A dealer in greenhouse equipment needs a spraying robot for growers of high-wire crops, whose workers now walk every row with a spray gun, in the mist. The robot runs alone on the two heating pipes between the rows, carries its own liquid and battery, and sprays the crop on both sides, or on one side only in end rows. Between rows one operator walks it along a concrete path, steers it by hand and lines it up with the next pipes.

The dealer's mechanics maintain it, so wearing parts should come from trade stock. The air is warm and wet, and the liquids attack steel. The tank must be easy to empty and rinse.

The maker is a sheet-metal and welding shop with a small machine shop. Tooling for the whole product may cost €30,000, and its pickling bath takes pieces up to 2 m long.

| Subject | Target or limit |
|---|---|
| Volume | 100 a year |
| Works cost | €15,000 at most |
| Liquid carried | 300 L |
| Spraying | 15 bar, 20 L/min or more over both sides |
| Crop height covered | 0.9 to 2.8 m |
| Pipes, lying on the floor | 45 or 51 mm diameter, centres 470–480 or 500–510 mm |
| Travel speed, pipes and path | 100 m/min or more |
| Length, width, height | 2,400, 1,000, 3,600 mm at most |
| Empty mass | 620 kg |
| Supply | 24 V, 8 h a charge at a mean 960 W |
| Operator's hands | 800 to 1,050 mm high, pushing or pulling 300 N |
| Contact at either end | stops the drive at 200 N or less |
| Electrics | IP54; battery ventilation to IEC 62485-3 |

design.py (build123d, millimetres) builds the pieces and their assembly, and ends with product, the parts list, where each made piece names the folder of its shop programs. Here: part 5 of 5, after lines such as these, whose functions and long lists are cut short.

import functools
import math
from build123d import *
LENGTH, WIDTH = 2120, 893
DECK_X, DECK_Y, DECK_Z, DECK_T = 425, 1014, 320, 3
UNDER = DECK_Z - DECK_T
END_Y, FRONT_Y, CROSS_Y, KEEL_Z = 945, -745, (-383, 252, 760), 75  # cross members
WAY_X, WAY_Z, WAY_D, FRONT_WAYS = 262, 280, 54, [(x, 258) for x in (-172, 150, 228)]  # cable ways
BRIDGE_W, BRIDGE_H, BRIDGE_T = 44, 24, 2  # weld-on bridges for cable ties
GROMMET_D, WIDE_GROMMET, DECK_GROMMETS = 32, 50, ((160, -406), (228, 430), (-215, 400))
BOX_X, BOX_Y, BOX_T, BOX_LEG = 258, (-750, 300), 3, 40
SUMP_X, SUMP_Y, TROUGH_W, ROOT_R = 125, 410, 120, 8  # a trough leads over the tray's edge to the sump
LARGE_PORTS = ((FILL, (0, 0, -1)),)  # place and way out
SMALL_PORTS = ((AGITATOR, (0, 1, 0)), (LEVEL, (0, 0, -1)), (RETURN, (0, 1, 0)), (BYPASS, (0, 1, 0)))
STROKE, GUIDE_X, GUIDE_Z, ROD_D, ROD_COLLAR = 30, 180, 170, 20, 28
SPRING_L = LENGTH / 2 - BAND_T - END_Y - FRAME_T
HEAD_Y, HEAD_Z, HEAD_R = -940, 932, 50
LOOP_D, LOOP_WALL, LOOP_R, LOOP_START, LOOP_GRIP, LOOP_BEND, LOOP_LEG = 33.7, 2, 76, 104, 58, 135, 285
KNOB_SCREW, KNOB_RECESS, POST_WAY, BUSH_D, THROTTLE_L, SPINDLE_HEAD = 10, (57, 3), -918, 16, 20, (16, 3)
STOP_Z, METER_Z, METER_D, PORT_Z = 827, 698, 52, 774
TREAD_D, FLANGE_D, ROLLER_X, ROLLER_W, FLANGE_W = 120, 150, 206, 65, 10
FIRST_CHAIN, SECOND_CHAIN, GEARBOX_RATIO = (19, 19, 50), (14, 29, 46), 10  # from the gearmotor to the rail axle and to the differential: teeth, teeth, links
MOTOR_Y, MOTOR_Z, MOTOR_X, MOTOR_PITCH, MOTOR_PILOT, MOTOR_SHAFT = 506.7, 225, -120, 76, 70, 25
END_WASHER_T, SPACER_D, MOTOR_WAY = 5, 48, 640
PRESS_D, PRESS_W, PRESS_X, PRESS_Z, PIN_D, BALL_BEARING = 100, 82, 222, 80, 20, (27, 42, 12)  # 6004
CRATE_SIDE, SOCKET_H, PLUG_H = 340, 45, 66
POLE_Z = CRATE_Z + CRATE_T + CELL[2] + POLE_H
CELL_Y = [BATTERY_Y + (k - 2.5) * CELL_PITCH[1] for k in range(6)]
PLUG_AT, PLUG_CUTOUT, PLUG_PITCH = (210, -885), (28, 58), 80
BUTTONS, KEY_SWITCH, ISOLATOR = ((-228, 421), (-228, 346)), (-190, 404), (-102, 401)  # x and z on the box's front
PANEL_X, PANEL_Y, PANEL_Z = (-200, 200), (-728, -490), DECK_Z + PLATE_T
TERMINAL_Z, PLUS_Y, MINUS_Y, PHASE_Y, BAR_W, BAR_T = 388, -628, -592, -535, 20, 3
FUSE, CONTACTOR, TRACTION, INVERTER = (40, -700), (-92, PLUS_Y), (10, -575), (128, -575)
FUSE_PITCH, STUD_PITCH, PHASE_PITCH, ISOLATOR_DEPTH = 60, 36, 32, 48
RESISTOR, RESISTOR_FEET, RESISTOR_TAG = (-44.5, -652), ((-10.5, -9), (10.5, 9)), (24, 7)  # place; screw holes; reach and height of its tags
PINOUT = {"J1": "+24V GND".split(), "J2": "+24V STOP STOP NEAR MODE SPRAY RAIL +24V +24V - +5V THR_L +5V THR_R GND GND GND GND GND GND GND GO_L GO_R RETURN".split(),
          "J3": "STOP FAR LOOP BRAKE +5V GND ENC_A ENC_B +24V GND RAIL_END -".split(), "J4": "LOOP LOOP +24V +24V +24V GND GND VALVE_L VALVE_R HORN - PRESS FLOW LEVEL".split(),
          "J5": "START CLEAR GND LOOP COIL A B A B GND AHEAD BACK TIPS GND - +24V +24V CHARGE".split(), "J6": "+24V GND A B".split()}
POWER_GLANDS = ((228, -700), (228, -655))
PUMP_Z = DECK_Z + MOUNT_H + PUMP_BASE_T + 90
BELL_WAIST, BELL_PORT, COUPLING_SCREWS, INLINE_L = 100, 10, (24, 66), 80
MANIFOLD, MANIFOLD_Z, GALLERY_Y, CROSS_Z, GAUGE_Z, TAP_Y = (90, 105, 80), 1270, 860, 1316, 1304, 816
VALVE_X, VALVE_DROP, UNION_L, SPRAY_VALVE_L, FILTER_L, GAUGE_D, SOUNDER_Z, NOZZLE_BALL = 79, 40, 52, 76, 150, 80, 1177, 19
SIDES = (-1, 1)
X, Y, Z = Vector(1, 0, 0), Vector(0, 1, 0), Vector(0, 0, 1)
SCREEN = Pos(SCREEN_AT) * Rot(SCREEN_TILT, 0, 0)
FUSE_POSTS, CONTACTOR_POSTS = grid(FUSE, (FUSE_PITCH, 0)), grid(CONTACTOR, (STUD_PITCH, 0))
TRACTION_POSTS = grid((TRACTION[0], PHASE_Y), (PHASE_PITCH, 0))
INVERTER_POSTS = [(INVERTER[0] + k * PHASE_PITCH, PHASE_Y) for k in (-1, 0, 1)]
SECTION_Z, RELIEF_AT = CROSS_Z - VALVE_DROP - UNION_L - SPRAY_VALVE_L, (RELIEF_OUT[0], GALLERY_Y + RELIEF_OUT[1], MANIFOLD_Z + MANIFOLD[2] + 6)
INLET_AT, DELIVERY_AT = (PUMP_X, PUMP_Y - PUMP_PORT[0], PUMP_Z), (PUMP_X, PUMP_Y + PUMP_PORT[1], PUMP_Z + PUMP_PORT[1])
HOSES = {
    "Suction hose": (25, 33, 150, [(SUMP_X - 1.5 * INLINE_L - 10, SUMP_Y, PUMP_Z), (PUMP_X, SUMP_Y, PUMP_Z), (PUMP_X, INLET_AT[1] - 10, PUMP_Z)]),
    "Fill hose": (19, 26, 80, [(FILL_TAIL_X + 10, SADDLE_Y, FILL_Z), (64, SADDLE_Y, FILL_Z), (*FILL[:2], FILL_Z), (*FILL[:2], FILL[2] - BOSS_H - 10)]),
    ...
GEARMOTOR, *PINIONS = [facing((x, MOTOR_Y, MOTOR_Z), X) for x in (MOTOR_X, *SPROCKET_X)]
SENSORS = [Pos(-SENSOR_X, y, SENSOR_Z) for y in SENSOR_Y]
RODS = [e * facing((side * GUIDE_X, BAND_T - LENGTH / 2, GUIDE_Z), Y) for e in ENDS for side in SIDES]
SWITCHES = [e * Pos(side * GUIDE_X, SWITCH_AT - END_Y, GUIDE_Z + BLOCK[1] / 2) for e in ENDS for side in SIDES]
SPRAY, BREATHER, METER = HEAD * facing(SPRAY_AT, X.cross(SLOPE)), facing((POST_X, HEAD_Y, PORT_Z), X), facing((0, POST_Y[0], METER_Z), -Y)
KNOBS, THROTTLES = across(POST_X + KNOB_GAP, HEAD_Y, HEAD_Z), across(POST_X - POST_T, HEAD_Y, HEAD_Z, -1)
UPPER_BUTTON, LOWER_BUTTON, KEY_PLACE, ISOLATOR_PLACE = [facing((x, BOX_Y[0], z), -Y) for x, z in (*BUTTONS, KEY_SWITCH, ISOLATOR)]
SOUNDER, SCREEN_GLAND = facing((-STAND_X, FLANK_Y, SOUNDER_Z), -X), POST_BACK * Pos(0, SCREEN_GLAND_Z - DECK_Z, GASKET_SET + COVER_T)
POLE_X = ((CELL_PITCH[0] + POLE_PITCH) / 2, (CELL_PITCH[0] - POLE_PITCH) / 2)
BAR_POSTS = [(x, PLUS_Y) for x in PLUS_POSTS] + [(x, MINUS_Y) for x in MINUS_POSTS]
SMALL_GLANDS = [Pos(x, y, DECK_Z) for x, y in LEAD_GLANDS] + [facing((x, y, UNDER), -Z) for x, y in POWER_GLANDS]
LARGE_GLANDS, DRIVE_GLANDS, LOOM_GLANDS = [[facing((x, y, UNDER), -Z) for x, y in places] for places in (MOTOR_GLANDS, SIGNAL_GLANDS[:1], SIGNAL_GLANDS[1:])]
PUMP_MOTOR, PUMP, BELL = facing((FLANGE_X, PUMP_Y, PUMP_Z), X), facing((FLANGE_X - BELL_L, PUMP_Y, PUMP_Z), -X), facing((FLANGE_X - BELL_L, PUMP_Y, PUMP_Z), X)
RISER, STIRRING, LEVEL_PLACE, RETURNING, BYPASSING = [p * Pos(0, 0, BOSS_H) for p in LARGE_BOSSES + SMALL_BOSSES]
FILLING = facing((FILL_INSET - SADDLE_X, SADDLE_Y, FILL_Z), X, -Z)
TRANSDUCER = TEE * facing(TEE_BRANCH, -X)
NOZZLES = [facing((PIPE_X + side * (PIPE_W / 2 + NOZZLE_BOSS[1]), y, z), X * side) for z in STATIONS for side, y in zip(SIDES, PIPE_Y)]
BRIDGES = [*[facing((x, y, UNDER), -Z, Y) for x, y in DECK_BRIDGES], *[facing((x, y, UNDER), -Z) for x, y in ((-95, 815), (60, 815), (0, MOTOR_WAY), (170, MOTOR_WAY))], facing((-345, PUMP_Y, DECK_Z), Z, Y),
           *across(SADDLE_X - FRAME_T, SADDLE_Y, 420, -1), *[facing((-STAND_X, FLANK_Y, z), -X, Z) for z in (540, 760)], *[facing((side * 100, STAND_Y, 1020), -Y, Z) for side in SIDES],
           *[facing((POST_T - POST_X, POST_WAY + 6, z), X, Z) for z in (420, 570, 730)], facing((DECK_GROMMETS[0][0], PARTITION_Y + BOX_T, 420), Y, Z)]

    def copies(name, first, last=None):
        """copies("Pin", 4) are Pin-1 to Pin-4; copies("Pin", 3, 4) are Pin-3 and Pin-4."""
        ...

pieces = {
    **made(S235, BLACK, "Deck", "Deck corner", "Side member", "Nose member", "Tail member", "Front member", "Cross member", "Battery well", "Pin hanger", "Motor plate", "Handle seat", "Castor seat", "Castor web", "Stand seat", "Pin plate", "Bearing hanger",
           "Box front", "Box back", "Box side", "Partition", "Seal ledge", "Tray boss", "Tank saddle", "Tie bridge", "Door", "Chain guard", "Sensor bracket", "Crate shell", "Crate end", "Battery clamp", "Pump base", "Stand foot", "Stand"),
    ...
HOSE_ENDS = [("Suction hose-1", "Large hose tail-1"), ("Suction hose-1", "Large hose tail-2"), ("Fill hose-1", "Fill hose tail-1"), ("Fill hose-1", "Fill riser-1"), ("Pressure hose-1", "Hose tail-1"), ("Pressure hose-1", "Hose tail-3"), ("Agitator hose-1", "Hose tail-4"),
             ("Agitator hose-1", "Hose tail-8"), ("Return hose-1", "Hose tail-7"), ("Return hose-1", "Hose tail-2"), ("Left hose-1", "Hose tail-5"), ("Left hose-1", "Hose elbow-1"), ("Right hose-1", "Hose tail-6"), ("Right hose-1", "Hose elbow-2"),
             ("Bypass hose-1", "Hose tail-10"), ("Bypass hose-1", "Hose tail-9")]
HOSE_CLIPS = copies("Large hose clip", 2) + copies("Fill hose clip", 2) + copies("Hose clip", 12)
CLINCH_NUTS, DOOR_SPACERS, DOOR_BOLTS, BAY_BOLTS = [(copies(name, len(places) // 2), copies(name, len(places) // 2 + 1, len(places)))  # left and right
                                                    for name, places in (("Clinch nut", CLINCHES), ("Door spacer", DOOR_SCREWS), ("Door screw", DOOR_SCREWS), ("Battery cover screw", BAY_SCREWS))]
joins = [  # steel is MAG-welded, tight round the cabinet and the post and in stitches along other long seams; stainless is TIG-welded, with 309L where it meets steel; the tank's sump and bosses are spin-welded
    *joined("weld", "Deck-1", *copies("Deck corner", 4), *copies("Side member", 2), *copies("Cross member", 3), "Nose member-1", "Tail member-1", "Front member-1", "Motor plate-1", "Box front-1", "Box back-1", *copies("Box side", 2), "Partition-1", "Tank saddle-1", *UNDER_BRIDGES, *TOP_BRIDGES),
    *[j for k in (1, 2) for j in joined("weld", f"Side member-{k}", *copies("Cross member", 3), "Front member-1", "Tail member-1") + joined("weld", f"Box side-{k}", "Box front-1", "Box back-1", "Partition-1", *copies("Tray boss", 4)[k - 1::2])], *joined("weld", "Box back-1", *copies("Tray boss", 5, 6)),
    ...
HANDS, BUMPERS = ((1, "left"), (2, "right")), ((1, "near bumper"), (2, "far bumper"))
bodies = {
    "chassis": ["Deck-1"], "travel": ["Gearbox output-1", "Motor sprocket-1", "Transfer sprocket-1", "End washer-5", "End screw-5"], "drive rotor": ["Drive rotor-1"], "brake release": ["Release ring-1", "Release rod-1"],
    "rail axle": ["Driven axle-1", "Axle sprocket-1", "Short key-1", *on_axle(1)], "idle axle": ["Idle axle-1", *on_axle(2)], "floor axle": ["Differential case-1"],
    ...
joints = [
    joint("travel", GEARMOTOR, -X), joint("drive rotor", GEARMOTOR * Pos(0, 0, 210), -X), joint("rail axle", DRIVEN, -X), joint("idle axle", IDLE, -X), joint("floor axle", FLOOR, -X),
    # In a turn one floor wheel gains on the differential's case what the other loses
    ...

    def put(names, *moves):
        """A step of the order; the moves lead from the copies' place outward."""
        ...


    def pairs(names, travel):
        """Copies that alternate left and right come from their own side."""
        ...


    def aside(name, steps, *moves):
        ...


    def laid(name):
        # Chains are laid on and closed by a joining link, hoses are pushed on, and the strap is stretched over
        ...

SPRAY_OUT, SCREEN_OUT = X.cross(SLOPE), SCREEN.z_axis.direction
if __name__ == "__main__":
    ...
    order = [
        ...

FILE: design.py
        *pairs(["Tray screw-1", "Tray screw-2", "Tray screw-5", "Tray screw-6"], 25),
        *aside("tank", [put("Tank-1"), put("Sump-1", Z * -20), *[put(f"{name} tank boss-{k}", Vector(out) * 20) for name, ports in (("Large", LARGE_PORTS), ("Small", SMALL_PORTS)) for k, (_, out) in enumerate(ports, 1)],
                        put(["Lid ring-1", "Lid-1"], Z * 40), put(copies("Ring screw", 6), Z * 80), put("Agitator-1", Y * 100), put("Level switch-1", Z * -100), put("Fill riser-1", Z * -400),
                        put("Sensor tee-1", Y * 20), put("Transducer-1", X * -20), put(["Hose tail-2", *copies("Hose tail", 8, 9)], Y * 20)], Z * 70, X * 750),
        laid("Tank strap-1"), *pairs(copies("Tray screw", 3, 4), 25),
        put(["Three-way valve-1", "Three-way lever-1"], Z * -15, X * 300), put("Strainer-1", X * -20, Y * -68, X * -350), put("Large hose tail-1", X * -20), put("Cam lock-2", X * 20), put("Drain cap-1", X * 40),
        *[put(name, X * 20, Y * 85, X * -350) for name in ("Flow meter-1", "Check valve-1", "Fill hose tail-1")], put("Cam lock-1", X * -20), put("Fill cap-1", X * -40),
        *[s for k, _ in HANDS for out in [X * (2 * k - 3)] for s in (put(f"Battery cover-{k}", out * 2, Z * -28, out * 40), put(BAY_BOLTS[k - 1], out * 25))],
        *[laid(name + "-1") for name in HOSES], *[{"put": [clip], "along": hose} for clip, (hose, _) in zip(HOSE_CLIPS, HOSE_ENDS)],
        *[put([f"Nozzle body-{k}", f"Nozzle tip-{k}"], X * (-1) ** k * 20) for k in range(1, len(NOZZLES) + 1)],
    ]

    # Supply rails                                                   Loads and inputs: driver or input, harness
    #   battery 24 V 400 Ah with a 200 A fuse in its first link,     travel motor 52 A (150 A peak): traction drive, Travel cable
    #     150 A fuse, isolator, contactor; 35 mm2, 75 A spraying     pump motor 3 x 55 A at full load: inverter, Pump cable
    #   +24V: 4 A fuse, isolator's auxiliary contact, key; 2.9 A,    brake 1 A, encoder, far bumper switches, far rail sensor: J3, Drive loom
    #     with both drives' logic, which stays up through a stop     spray valves 0.4 A each, sounder, transducer, flow meter, level switch: J4, Spray loom
    #   LOOP: +24V through the stop button and the switches of the   stop button, near bumper switches, throttles, selector, button, meter, near rail sensor: J2, Handle loom
    #     leading bumper; feeds contactor, brake and valves, whose   screen 0.25 A: J6, Handle loom
    #     minus returns through the stop button's second contact     contactor coil 0.4 A and mirror contact, both drives' key supply and bus, direction enables,
    #   CHARGE: LOOP through a diode and 33 ohm to the plus bar,       precharge, start and reset buttons: J5, Cabinet loom
    #     0.7 A at first; it fills the drives' 10 mF in a second
    #   +5V: converter on the board, 0.1 A
    # The contactor closes once both drives report their links within 2 V of the battery; if its mirror contact shows it welded, nothing starts
    def end(copy, by, at, out, **more):
        return {"on": copy, "by": by, "at": list(at), "out": list(out), **{k: list(v) if isinstance(v, Vector) else v for k, v in more.items()}}

    def lug(copy, place, out, z=TERMINAL_Z, **more):
        return end(copy, "ring M6", (*place, z), out, row=Z, fitted_in_place=True, **more)

    def socket(ref):
        return {"board": "Control board-1", "ref": ref, "fitted_in_place": True}

    def gland(name, k):
        return {"by": f"{name} gland-{k}", "at": list(({"Small": SMALL_GLANDS, "Drive": DRIVE_GLANDS, "Loom": LOOM_GLANDS, "Large": LARGE_GLANDS}[name][k - 1] * Pos(0, 0, 8)).position), "along": list(Z)}

    def tie(k, d, side=0):
        """A bundle of diameter d, tied on the edge of a bridge or beside it."""
        place = BRIDGES[k - 1] * (Pos(0, side * (BRIDGE_T + d) / 2, BRIDGE_H - 2) if side else Pos(0, 0, BRIDGE_H + d / 2))
        return {"tie": f"Tie bridge-{k}", "at": list(place.position), "along": list(place.x_axis.direction)}

    def fork(at, along):
        return {"at": list(at), "along": list(along)}

    def side_run(first, d, side):
        """The ties and the way along a side member, from the cabinet's glands to the drive bay."""
        ties = {f"t{k}": tie(k, d, side) for k in range(first, first + 4)}
        x, (a, b, c, e) = ties[f"t{first}"]["at"][0], ties
        return ties, [[x, CROSS_Y[0] - 15, WAY_Z - 8], [x, CROSS_Y[0] + 15, WAY_Z + 5], a, 255, b, 255, c, 148, e]

    COLOURS = "brown white blue black green yellow grey pink red violet orange grey-pink red-blue white-green brown-green white-yellow yellow-brown white-grey".split()

    def amps(net):
        return {"+24V": 2.1, "STOP": 2.1, "NEAR": 2.1, "FAR": 2.1, "LOOP": 2.1, "RETURN": 2.1, "BRAKE": 1, "CHARGE": 0.7}.get(net, 0.4)

    def cable(ref, kind, d, to, pins, far=None, start="board"):
        """A cable from these pins of a socket of the board."""
        return {"kind": kind, "d": d, "from": start, "to": to, "cores": [[PINOUT[ref][pin - 1], str(pin), str(k), COLOURS[k - 1], amps(PINOUT[ref][pin - 1])] for pin, k in zip(pins, far or range(1, len(pins) + 1))]}

    def tails(trunk, **counts):
        """The cores of a stripped cable, dealt out in turn to these ends."""
        pins = [f"{name}.{k + 1}" for name, count in counts.items() for k in range(count)]
        return [[net, f"{trunk['to']}.{core}", pin, f"{trunk['kind'].split()[0].split('x')[1]} mm2 {colour}", load] for (net, _, core, colour, load), pin in zip(trunk["cores"], pins)]

    def sleeved(*runs):
        return [{"via": via, "cover": "sleeve"} for via in runs]

    def harness(name, ends, holds, runs, wires, cables=(), after="Battery plug-1"):
        return {"name": name, "after": after, "ends": ends, "holds": holds, "runs": runs, "wires": wires, "cables": list(cables)}

    def strip(at, along):
        return {"by": "strip", **fork(at, along)}

    TRUNK, PAIR, SENSOR_CABLE = ("6x0.5 PUR control cable", 7.5), ("2x0.5 PUR cable", 4.5), ("3x0.34 PUR sensor cable", 4.3)
    POST_CABLE = cable("J2", "18x0.34 PUR control cable", 9.5, "post", (1, 2, 24, 21, 5, 15, 6, 16, 9, 18, 11, 12, 19, 22, 13, 14, 20, 23))
    STAND_CABLE = cable("J4", *TRUNK, "stand", (1, 8, 2, 9, 3, 10))
    NEAR_CABLE, FAR_CABLE = cable("J2", *PAIR, "bumper", (3, 4)), cable("J3", *PAIR, "bumper", (1, 2))
    PLUG_TOP, LOOP_TOP = DECK_Z + SOCKET_H + PLUG_H, 512
    STUDS = [(ISOLATOR[0] + side * STUD_PITCH / 2, BOX_Y[0] + BOX_T + ISOLATOR_DEPTH, ISOLATOR[1]) for side in SIDES]
    RAIL_ENDS = [end(f"Rail sensor-{k}", "M12 4", (p * Pos(0, 0, 42)).position, Z, fitted_in_place=True) for k, p in enumerate(SENSORS, 1)]
    RESISTOR_ENDS = [end("Precharge resistor-1", "solder", (RESISTOR[0], RESISTOR[1] + side * RESISTOR_TAG[0], PANEL_Z + RESISTOR_TAG[1]), Y * side) for side in SIDES]
    SWITCH_ENDS = {f"switch{k}": end(f"Bumper switch-{k}", "screw", (p * Pos(0, 18, 32)).position, p.y_axis.direction, row=X, pitch=4) for k, p in enumerate(SWITCHES, 1)}
    (TRAVEL_TIES, TRAVEL_WAY), (PUMP_TIES, PUMP_WAY), (DRIVE_TIES, DRIVE_WAY), (SPRAY_TIES, SPRAY_WAY) = side_run(5, 15.4, 1), side_run(5, 16, -1), side_run(1, 10.6, -1), side_run(1, 13, 1)

    harnesses = [
        harness("Battery lead",
                {"plug": end("Battery socket-1", "SB175", (*PLUG_AT, PLUG_TOP), Z, drawn="Battery plug-1", row=Y, fitted_in_place=True, after="Battery plug-1"),
                 **{name: end(pole, "ring M10", (side * POLE_X[1], CELL_Y[0], POLE_Z), -Y, row=Z, fitted_in_place=True, after="Battery plug-1") for name, pole, side in (("plus", "Pole screw-24", 1), ("minus", "Pole screw-23", -1))}},
                {"g1": gland("Small", 1), "g2": gland("Small", 2), "t1": tie(12, 11.4, -1), "t2": tie(12, 11.4, 1), "t3": tie(27, 11.4, -1), "t4": tie(27, 11.4, 1)},
                [["plug", 330, [208, -896, 480], [170, -902, LOOP_TOP], [130, -908, 475], [150, -912, 410], "g1"], ["plug", 320, [210, -872, 480], [175, -868, LOOP_TOP], [140, -868, 475], [155, -872, 410], "g2"],
                 *sleeved(["g1", 405, [165, -900, 275], [141, -830, 258], [141, FRONT_Y, 258], "t1", 320, [152, -450, 270], [153, -406, UNDER], "t3", 225, [140, -405, 490], [90, -398, 500], [51, -365, 490], "plus"],
                          ["g2", 360, [170, -858, 275], [158, -800, 258], [158, FRONT_Y, 258], "t2", 320, [168, -450, 270], [167, -406, UNDER], "t4", 365, [160, -414, 490], [105, -420, 508], [0, -415, 500], [-51, -370, 490], "minus"])],
                [["BAT+", "plus.1", "plug.1", "35 mm2 flex red", 75], ["BAT-", "minus.1", "plug.2", "35 mm2 flex black", 75]], after="Socket nut-1"),
        *[harness(name, {"socket": end("Battery socket-1", "lead", (PLUG_AT[0], PLUG_AT[1] + y, DECK_Z - 14), -Z), "lug": terminal}, {"g": gland("Small", k)},
                  [["socket", lengths[0], [218, PLUG_AT[1] + y + 35, z], [228, FRONT_Y, z], [228, POWER_GLANDS[k - 3][1] - 16, z + 4], "g", lengths[1], [215, terminal["at"][1] - 10, 392], "lug"]], [[net, "socket.1", "lug.1", "35 mm2 flex " + colour, 75]])
          for name, net, colour, y, z, k, lengths, terminal in (("Plus feed", "BAT+", "red", 13, 260, 3, (245, 235), lug("Main fuse-1", FUSE_POSTS[1], X)), ("Minus feed", "BAT-", "black", -13, 244, 4, (350, 190), lug("Minus bar-1", BAR_POSTS[4], X, TERMINAL_Z + BAR_T)))],
        harness("Fuse link", {"fuse": lug("Main fuse-1", FUSE_POSTS[0], -X), "isolator": end("Isolator body-1", "ring M6", STUDS[1], X, row=Y)}, {}, [["fuse", 73, "isolator"]], [["FUSED", "fuse.1", "isolator.1", "35 mm2 flex red", 75]]),
        harness("Isolator link", {"isolator": end("Isolator body-1", "ring M6", STUDS[0], -X, row=Y), "contactor": lug("Contactor-1", CONTACTOR_POSTS[0], -X)}, {},
                [["isolator", 121, [-168, -662, 397], "contactor"]], [["LIVE", "isolator.1", "contactor.1", "35 mm2 flex red", 75]]),
        harness("Travel cable", {"drive": lug("Traction drive-1", (TRACTION[0], PHASE_Y), Y, pins={str(k): [*p, TERMINAL_Z] for k, p in enumerate(TRACTION_POSTS, 1)}),
                                 "motor": end("Drive stator-1", "screw", (GEARMOTOR * Pos(-81, 0, 295)).position, X, row=Z, pitch=9)}, {"g": gland("Large", 1), **TRAVEL_TIES},
                sleeved(["drive", 120, "g", 455, [50, -468, 235], [220, -460, 232], *TRAVEL_WAY, 205, [262, 405, 238], "motor"]),
                [[net, f"drive.{k}", f"motor.{k}", "16 mm2 flex " + colour, 39] for k, (net, colour) in enumerate((("M+", "red"), ("M-", "black")), 1)]),
        harness("Pump cable", {"drive": lug("Pump inverter-1", (INVERTER[0], PHASE_Y), Y, pins={str(k): [*p, TERMINAL_Z] for k, p in enumerate(INVERTER_POSTS, 1)}),
                               "motor": end("Pump motor-1", "screw", (PUMP_MOTOR * Pos(-45, 106, 105)).position, -Y, row=X, pitch=9)}, {"g": gland("Large", 2), **PUMP_TIES, "saddle": tie(19, 16)},
                sleeved(["drive", 120, "g", 300, [160, -470, 252], [225, -450, 252], *PUMP_WAY, 320, [235, 395, 270], [*DECK_GROMMETS[1], UNDER], [220, 470, 400], "saddle", 280, [170, 605, 470], [90, 640, 540], "motor"]),
                [[net, f"drive.{k}", f"motor.{k}", "16 mm2 flex " + colour, 55] for k, (net, colour) in enumerate(zip("UVW", ("brown", "black", "grey")), 1)]),
        harness("Control supply", {"board": socket("J1"), "fuse": end("Main fuse-1", "spade 4.8", (*FUSE, TERMINAL_Z - 10), Z), "key": end("Key switch-1", "screw", (KEY_PLACE * Pos(0, 0, -32)).position, Y, row=Z, pitch=6),
                                   "isolator": end("Isolator body-1", "screw", (ISOLATOR_PLACE * Pos(0, 26, -28)).position, Z, row=X, pitch=8), "minus": lug("Minus bar-1", BAR_POSTS[3], -X, TERMINAL_Z + BAR_T)},
                {"a": fork((-55, -600, 425), -Y), "b": fork((-55, -650, 435), -Y), "c": fork((-100, -680, 455), -X)},
                [["board", 75, "a", 53, "b", 145, [20, -690, 435], "fuse"], ["minus", 70, "a"], ["b", 65, "c", 150, [-160, -672, 440], [-192, -685, 415], "key"], ["c", 55, "isolator"]],
                [["CONTROL", "fuse.1", "isolator.1", "0.75 mm2 red", 2.9], ["SWITCHED", "isolator.2", "key.1", "0.75 mm2 red", 2.9], ["+24V", "key.2", "board.1", "0.75 mm2 red", 2.9], ["GND", "minus.1", "board.2", "0.75 mm2 black", 2.9]]),
        harness("Cabinet loom",
                {"board": socket("J5"), **{name: end(f"Push button-{k}", "screw", (p * Pos(0, 0, -32)).position, Y, row=X, pitch=6) for k, (name, p) in enumerate((("start", UPPER_BUTTON), ("reset", LOWER_BUTTON)), 1)},
                 **{name: end("Contactor-1", "spade 4.8", (CONTACTOR[0], CONTACTOR[1] + side * 17, TERMINAL_Z - 10), Z, row=X, pitch=10) for name, side in zip(("mirror", "coil"), SIDES)}, "charge": RESISTOR_ENDS[1],
                 **{name: end(copy, plug, (x - 20, y + 12, TERMINAL_Z - 10), Z, row=X) for name, copy, plug, (x, y) in (("traction", "Traction drive-1", "Micro-Fit 2x3", TRACTION), ("inverter", "Pump inverter-1", "Micro-Fit 2x2", INVERTER))}},
                {"a": fork((-110, -577, 405), Z), "b": fork((-215, -650, 420), -Y), "c": fork((-45, -560, 430), X)},
                [{"via": via, "cover": "twisted"} for via in [["board", 49, "a", 160, [-150, -590, 445], "b", 70, "start"], ["b", 110, [-228, -682, 370], "reset"], ["a", 90, [-100, -595, 430], "coil"], ["a", 80, "c", 65, "traction"], ["c", 185, [80, -563, 425], "inverter"],
                                                              ["a", 135, [-104, -620, 445], "mirror"], ["c", 130, [-40, -590, 400], [-44, -606, 350], "charge"]]],
                [[net, f"board.{pin}", f"{name}.{k}", "0.5 mm2 " + COLOURS[pin - 1], amps(net)] for name, pins in dict(start=(1, 10), reset=(2, 3), coil=(4, 5), mirror=(13, 14), traction=(6, 7, 11, 12, 16), inverter=(8, 9, 17), charge=(18,)).items()
                 for k, pin in enumerate(pins, 1) for net in [PINOUT["J5"][pin - 1]]]),
        harness("Precharge lead", {"resistor": RESISTOR_ENDS[0], "bar": lug("Plus bar-1", BAR_POSTS[1], -Y, TERMINAL_Z + BAR_T)}, {},
                sleeved(["resistor", 120, [-36, -690, 356], [-10, -672, 380], "bar"]), [["LINK", "resistor.1", "bar.1", "2.5 mm2 flex red", 0.7]]),
        harness("Handle loom",
                {"board": socket("J2"), **{name: SWITCH_ENDS[name] for name in ("switch1", "switch2")}, "rail": RAIL_ENDS[0],
                 "bumper": strip((-140, -838, 260), X), "post": strip((-36, -912, 625), Z),
                 "bus": socket("J6"), "screen": end("Touch screen-1", "M12 4", (SCREEN * Pos(0, 0, -14)).position, -SCREEN_OUT, fitted_in_place=True, after="Screen screw-1"),
                 "meter": end("Battery meter-1", "screw", (METER * Pos(0, 0, -42)).position, Y, row=X, pitch=10), "button": end("Spray button-1", "screw", (SPRAY * Pos(0, 0, -32)).position, -SPRAY_OUT, row=X, pitch=6),
                 **{name.lower(): end(name + " contacts-1", "ferrule", (side * 36, HEAD_Y, STOP_Z - 19), -Z, row=X, pitch=6) for name, side in (("Selector", -1), ("Stop", 1))},
                 **{hand: end(f"Throttle sensor-{k}", "screw", (THROTTLES[k - 1] * Pos(0, 0, 10)).position - Z * 23, -Z, row=X, pitch=4) for k, hand in HANDS}},
                {"g": gland("Loom", 1), "t": tie(11, 14.6), "p1": tie(24, 14.6), "p2": tie(25, 14.6), "p3": tie(26, 8.4), "d": fork((-20, -912, 770), Z), "e": fork((0, -915, 860), Z),
                 "exit": {"by": "Screen gland-1", "at": list((SCREEN_GLAND * Pos(0, 0, 8)).position), "along": list(Y), "after": "@post cover"}},
                [["board", 200, [-168, -583, 395], [-222, -622, 390], "g", 250, [-220, -640, 255], [-195, -690, 248], [FRONT_WAYS[0][0], FRONT_Y, 268], "t", 410, [-140, -850, 282], [-30, -865, 260], [-5, POST_WAY, 300], "p1", 152, "p2", 56, "post"],
                 ["g", 185, [-238, -585, 230], "rail"], ["t", 80, "bumper"], ["bus", 170, [-200, -585, 400], "g"], ["p2", 120, [-22, -928, 615], "exit", 240, [0, -800, 690], "screen"],
                 *sleeved(["bumper", 160, [-115, -825, 235], [-160, -825, 227], "switch1"], ["bumper", 355, [140, -830, 235], "switch2"], ["post", 108, "p3", 50, "d", 100, "e", 85, "left"], ["e", 85, "right"],
                          ["post", 110, [-10, -912, 675], "meter"], ["d", 50, "selector"], ["d", 80, "stop"], ["d", 90, "button"])],
                tails(POST_CABLE, stop=4, selector=2, button=2, meter=2, left=4, right=4) + tails(NEAR_CABLE, switch1=1, switch2=1) + [["NEAR LINK", "switch1.2", "switch2.2", "0.5 mm2 orange", 2.1]],
                [POST_CABLE, NEAR_CABLE, cable("J2", *SENSOR_CABLE, "rail", (8, 17, 7), (1, 3, 4)), cable("J6", "4x0.25 screened PUR cable", 5, "screen", (1, 2, 3, 4), (1, 3, 2, 4), "bus")]),
        harness("Drive loom",
                {"board": socket("J3"), **{name: SWITCH_ENDS[name] for name in ("switch3", "switch4")}, "rail": RAIL_ENDS[1], "bumper": strip((-175, 813, 290), X),
                 "brake": end("Drive brake-1", "screw", (GEARMOTOR * Pos(51.5, 0, 344)).position, Y, row=X, pitch=4), "encoder": end("Drive encoder-1", "M8 4", (GEARMOTOR * Pos(29, 0, 374)).position, Y, fitted_in_place=True)},
                {"g": gland("Drive", 1), **DRIVE_TIES, "t9": tie(9, 10.6, -1), "f": fork((-WAY_X - 6, 592, 295), Y), "t10": tie(10, 9), "w": fork((-WAY_X + 5, CROSS_Y[2] + 15, WAY_Z + 5), Y), "t13": tie(13, 4.2), "t14": tie(14, 4.2), "t15": tie(15, 9.4), "t16": tie(16, 9.4)},
                [["board", 155, [-113, -482, 400], "g", 325, [-160, -465, 235], [-255, -455, 230], *DRIVE_WAY, 240, "t9", 32, "f", 120, "t10", 68, "w", 100, "bumper"], ["w", 160, [-245, 812, 250], "rail"],
                 ["f", 300, [-225, MOTOR_WAY - 3, WAY_Z + 8], [MOTOR_X, MOTOR_WAY, WAY_Z], "t15", 174, "t16", 140, [222, 605, 238], "brake"], ["t16", 165, [252, 615, 243], "encoder"],
                 *sleeved(["bumper", 81, "t13", 159, "t14", 180, [165, 830, 245], "switch3"], ["bumper", 125, [-160, 835, 255], "switch4"])],
                tails(FAR_CABLE, switch4=1, switch3=1) + [["FAR LINK", "switch3.2", "switch4.2", "0.5 mm2 orange", 2.1]],
                [FAR_CABLE, cable("J3", *PAIR, "brake", (3, 4)), cable("J3", "4x0.14 screened PUR cable", 4.2, "encoder", (5, 7, 6, 8)), cable("J3", *SENSOR_CABLE, "rail", (9, 10, 11), (1, 3, 4))]),
        harness("Spray loom",
                {"board": socket("J4"), "stand": strip((-128, 882, 890), Z), "level": end("Level switch-1", "M8 3", (LEVEL_PLACE * Pos(0, 0, 10)).position, -Z, fitted_in_place=True, after="Cam lock-1"),
                 "flow": end("Flow meter-1", "M8 4", (FILLING * Pos(0, -36, INLINE_L / 2)).position, -Y, fitted_in_place=True, after="Cam lock-1"),
                 "pressure": end("Transducer-1", "M12 4", (TRANSDUCER * Pos(0, 0, 57)).position, -X, fitted_in_place=True, after="Cam lock-1"),
                 **{hand: end(f"Spray valve-{k}", "screw", ((2 * k - 3) * (VALVE_X + 14), GALLERY_Y - 36, SECTION_Z + 20), -Z, row=X, pitch=4) for k, hand in HANDS},
                 "sounder": end("Sounder-1", "screw", (SOUNDER * Pos(0, 0, -14)).position, X, row=Y, pitch=4)},
                {"g": gland("Loom", 2), **SPRAY_TIES, **{f"t{k}": tie(k, 7.6) for k in (17, 18, 20, 21)}, "t22": tie(22, 4), "t23": tie(23, 4), "d": fork((*DECK_GROMMETS[2], 350), Z)},
                [["board", 195, [-165, -500, 395], [-222, -472, 390], "g", 205, [-236, -440, 256], *SPRAY_WAY, 150, [-228, 378, 282], [*DECK_GROMMETS[2], UNDER], "d", 180, [-215, 450, 410], "t18", 285, [-245, 610, 410], [-335, 660, 370], "t17", 465, [-320, 895, 355], [-200, 950, 430], "t20", 225, "t21", 150, "stand"],
                 ["d", 420, [-170, 372, 400], [-40, 340, 400], [85, 336, 425], "level"], ["d", 295, [-240, 375, 460], [-266, 335, 560], "pressure"], ["d", 200, [-205, 420, 470], "flow"],
                 *sleeved(["stand", 138, "t22", 165, "left"], ["stand", 340, [-88, 895, 955], [-85, 925, 1020], [-85, 930, 1150], "sounder"],
                          ["stand", 307, [-60, 884, 950], [60, 884, 960], "t23", 165, "right"])],
                tails(STAND_CABLE, left=2, right=2, sounder=2),
                [STAND_CABLE, cable("J4", *PAIR, "pressure", (4, 12)), cable("J4", *PAIR, "level", (14, 7), (1, 3)), cable("J4", *SENSOR_CABLE, "flow", (5, 6, 13), (1, 3, 4))]),
    ]

    def run(degrees, pump):
        """The gearmotor at this angle; the free rollers keep pace, as they do on the pipes."""
        rail = degrees * FIRST_CHAIN[0] / FIRST_CHAIN[1]
        return {"travel": degrees, "pump": pump, "idle axle": rail, **{f"{hand} pressure roller": rail * TREAD_D / PRESS_D for _, hand in HANDS}}

    product = {
        "name": "Greenhouse pipe-rail spray robot", "yearly": 100,
        "pieces": pieces, "bodies": bodies, "joins": joins, "joints": joints, "order": order, "harnesses": harnesses,
        "stops": [{"joint": name, "at": at, "between": between} for (k, name), member in zip(BUMPERS, ("Nose member-1", "Tail member-1")) for at, between in ((0, [f"Rod washer-{2 * k}", f"Guide block-{2 * k}"]), (STROKE, [f"Guide rod-{2 * k}", member]))],
        # 3000 rpm / 10 turns the 120 rollers at 113 m/min, with a pull of 480 N (1300 N peak, 1330 N on the brake); with a full tank the rail's 1 in 20 asks 27 of the rated 29 N m
        # 14 / 29 gives the 250 tyres the same speed. On wet pipe the rollers brake with 630 N, so the bumpers' stroke stops it from 0.12 m/s,
        # to which the controller slows before each end of the row; nobody may be in the row while it runs
        "couples": [{"follows": "drive rotor", "drive": "travel", "ratio": GEARBOX_RATIO, "between": ["Drive rotor-1", "Gearbox output-1"], "unit": True},
                    {"follows": "rail axle", "drive": "travel", "between": ["Axle sprocket-1", "Motor sprocket-1"], "belt": "First chain-1"},
                    {"follows": "floor axle", "drive": "travel", "between": ["Differential case-1", "Transfer sprocket-1"], "belt": "Second chain-1"},
                    {"follows": "right wheel", "drive": "left wheel", "ratio": -1, "between": ["Right side gear-1", "Left side gear-1"], "unit": True}],
        "followers": [{"joint": f"plunger {k}", "between": [f"Switch plunger-{k}", f"Guide rod-{k}"], "toward": -1} for k in range(1, 5)],
        "springs": [{"copy": f"Bumper spring-{k + 1}", "from": [BUMPERS[k // 2][1], list(p.position)], "to": ["chassis", list((p * Pos(0, 0, SPRING_L)).position)]} for k, p in enumerate(RODS)],
        # In the row it rolls on the rail rollers, with these wheels in the air
        "rolls": {"along": [0, 1, 0], "wheels": [["floor axle", "Tyre-1", "Tyre-2"], *[[f"{hand} castor wheel", f"Castor wheel-{k}"] for k, hand in HANDS]], "driven_by": "floor axle"},
        "drives": [{"joint": "travel", "by": ["Drive stator-1", "Drive rotor-1"], "rated": 29, "peak": 78, "speed": 1800, "brake": True},
                   {"joint": "pump", "by": ["Pump motor-1", "Pump rotor-1"], "rated": 7.2, "peak": 16, "speed": 8700}],
        "tools": [{"on": "Tank-1", "at": [0, -30, 790], "payload_kg": 300}],
        "carries": [{"on": ["Tray-1"], "newtons": 3200}],
        "show": [{"move": {"right throttle": 35, "left valve": 90, "right valve": 90}, "seconds": 0.6}, {"move": run(1080, 0), "seconds": 1.6},
                 {"move": {"far bumper": 25, "right throttle": 0}, "seconds": 0.3},
                 {"move": {"far bumper": 0, "left valve": 0, "right valve": 0, "pump": 720, **{f"nozzle {k}": 15 for k in range(1, len(NOZZLES) + 1)}}, "seconds": 0.8},
                 {"move": run(0, 3600), "seconds": 2.4, "steady": True}, {"move": {"near bumper": 25}, "seconds": 0.3}, {"move": {"near bumper": 0}, "seconds": 0.3}],
        "spec": {"size": [WIDTH, LENGTH, None], "grams": 620000,
                 "volts": 24, "watts": 960, "run_hours": 8, "ip": 54,
                 "flows": [{"of": "water", "bar": 15, "in": [*DELIVERY_AT[:2], DELIVERY_AT[2] + 20], "out": list(NOZZLES[n].position), "open": {valve: 0}, "shut": {valve: 90}, "bore": 6} for n, valve in ((6, "left valve"), (3, "right valve"))]
                          + [{"of": "water", "bar": 0.05, "in": [SUMP_X, SUMP_Y, PUMP_Z + INLINE_L / 2], "out": [INLET_AT[0], INLET_AT[1] - 20, PUMP_Z], "open": {"three-way valve": 0}, "shut": {"three-way valve": 90}, "bore": 18}],
                 "loads": [{"on": "Handle loop-2", "newtons": 300, "way": [0, 1, 0], "at": [LOOP_START + LOOP_GRIP, HEAD_Y, HEAD_Z]}, {"in": "Spray pipe-1", "bar": 15}, {"in": "Manifold-1", "bar": 15}]},
    }
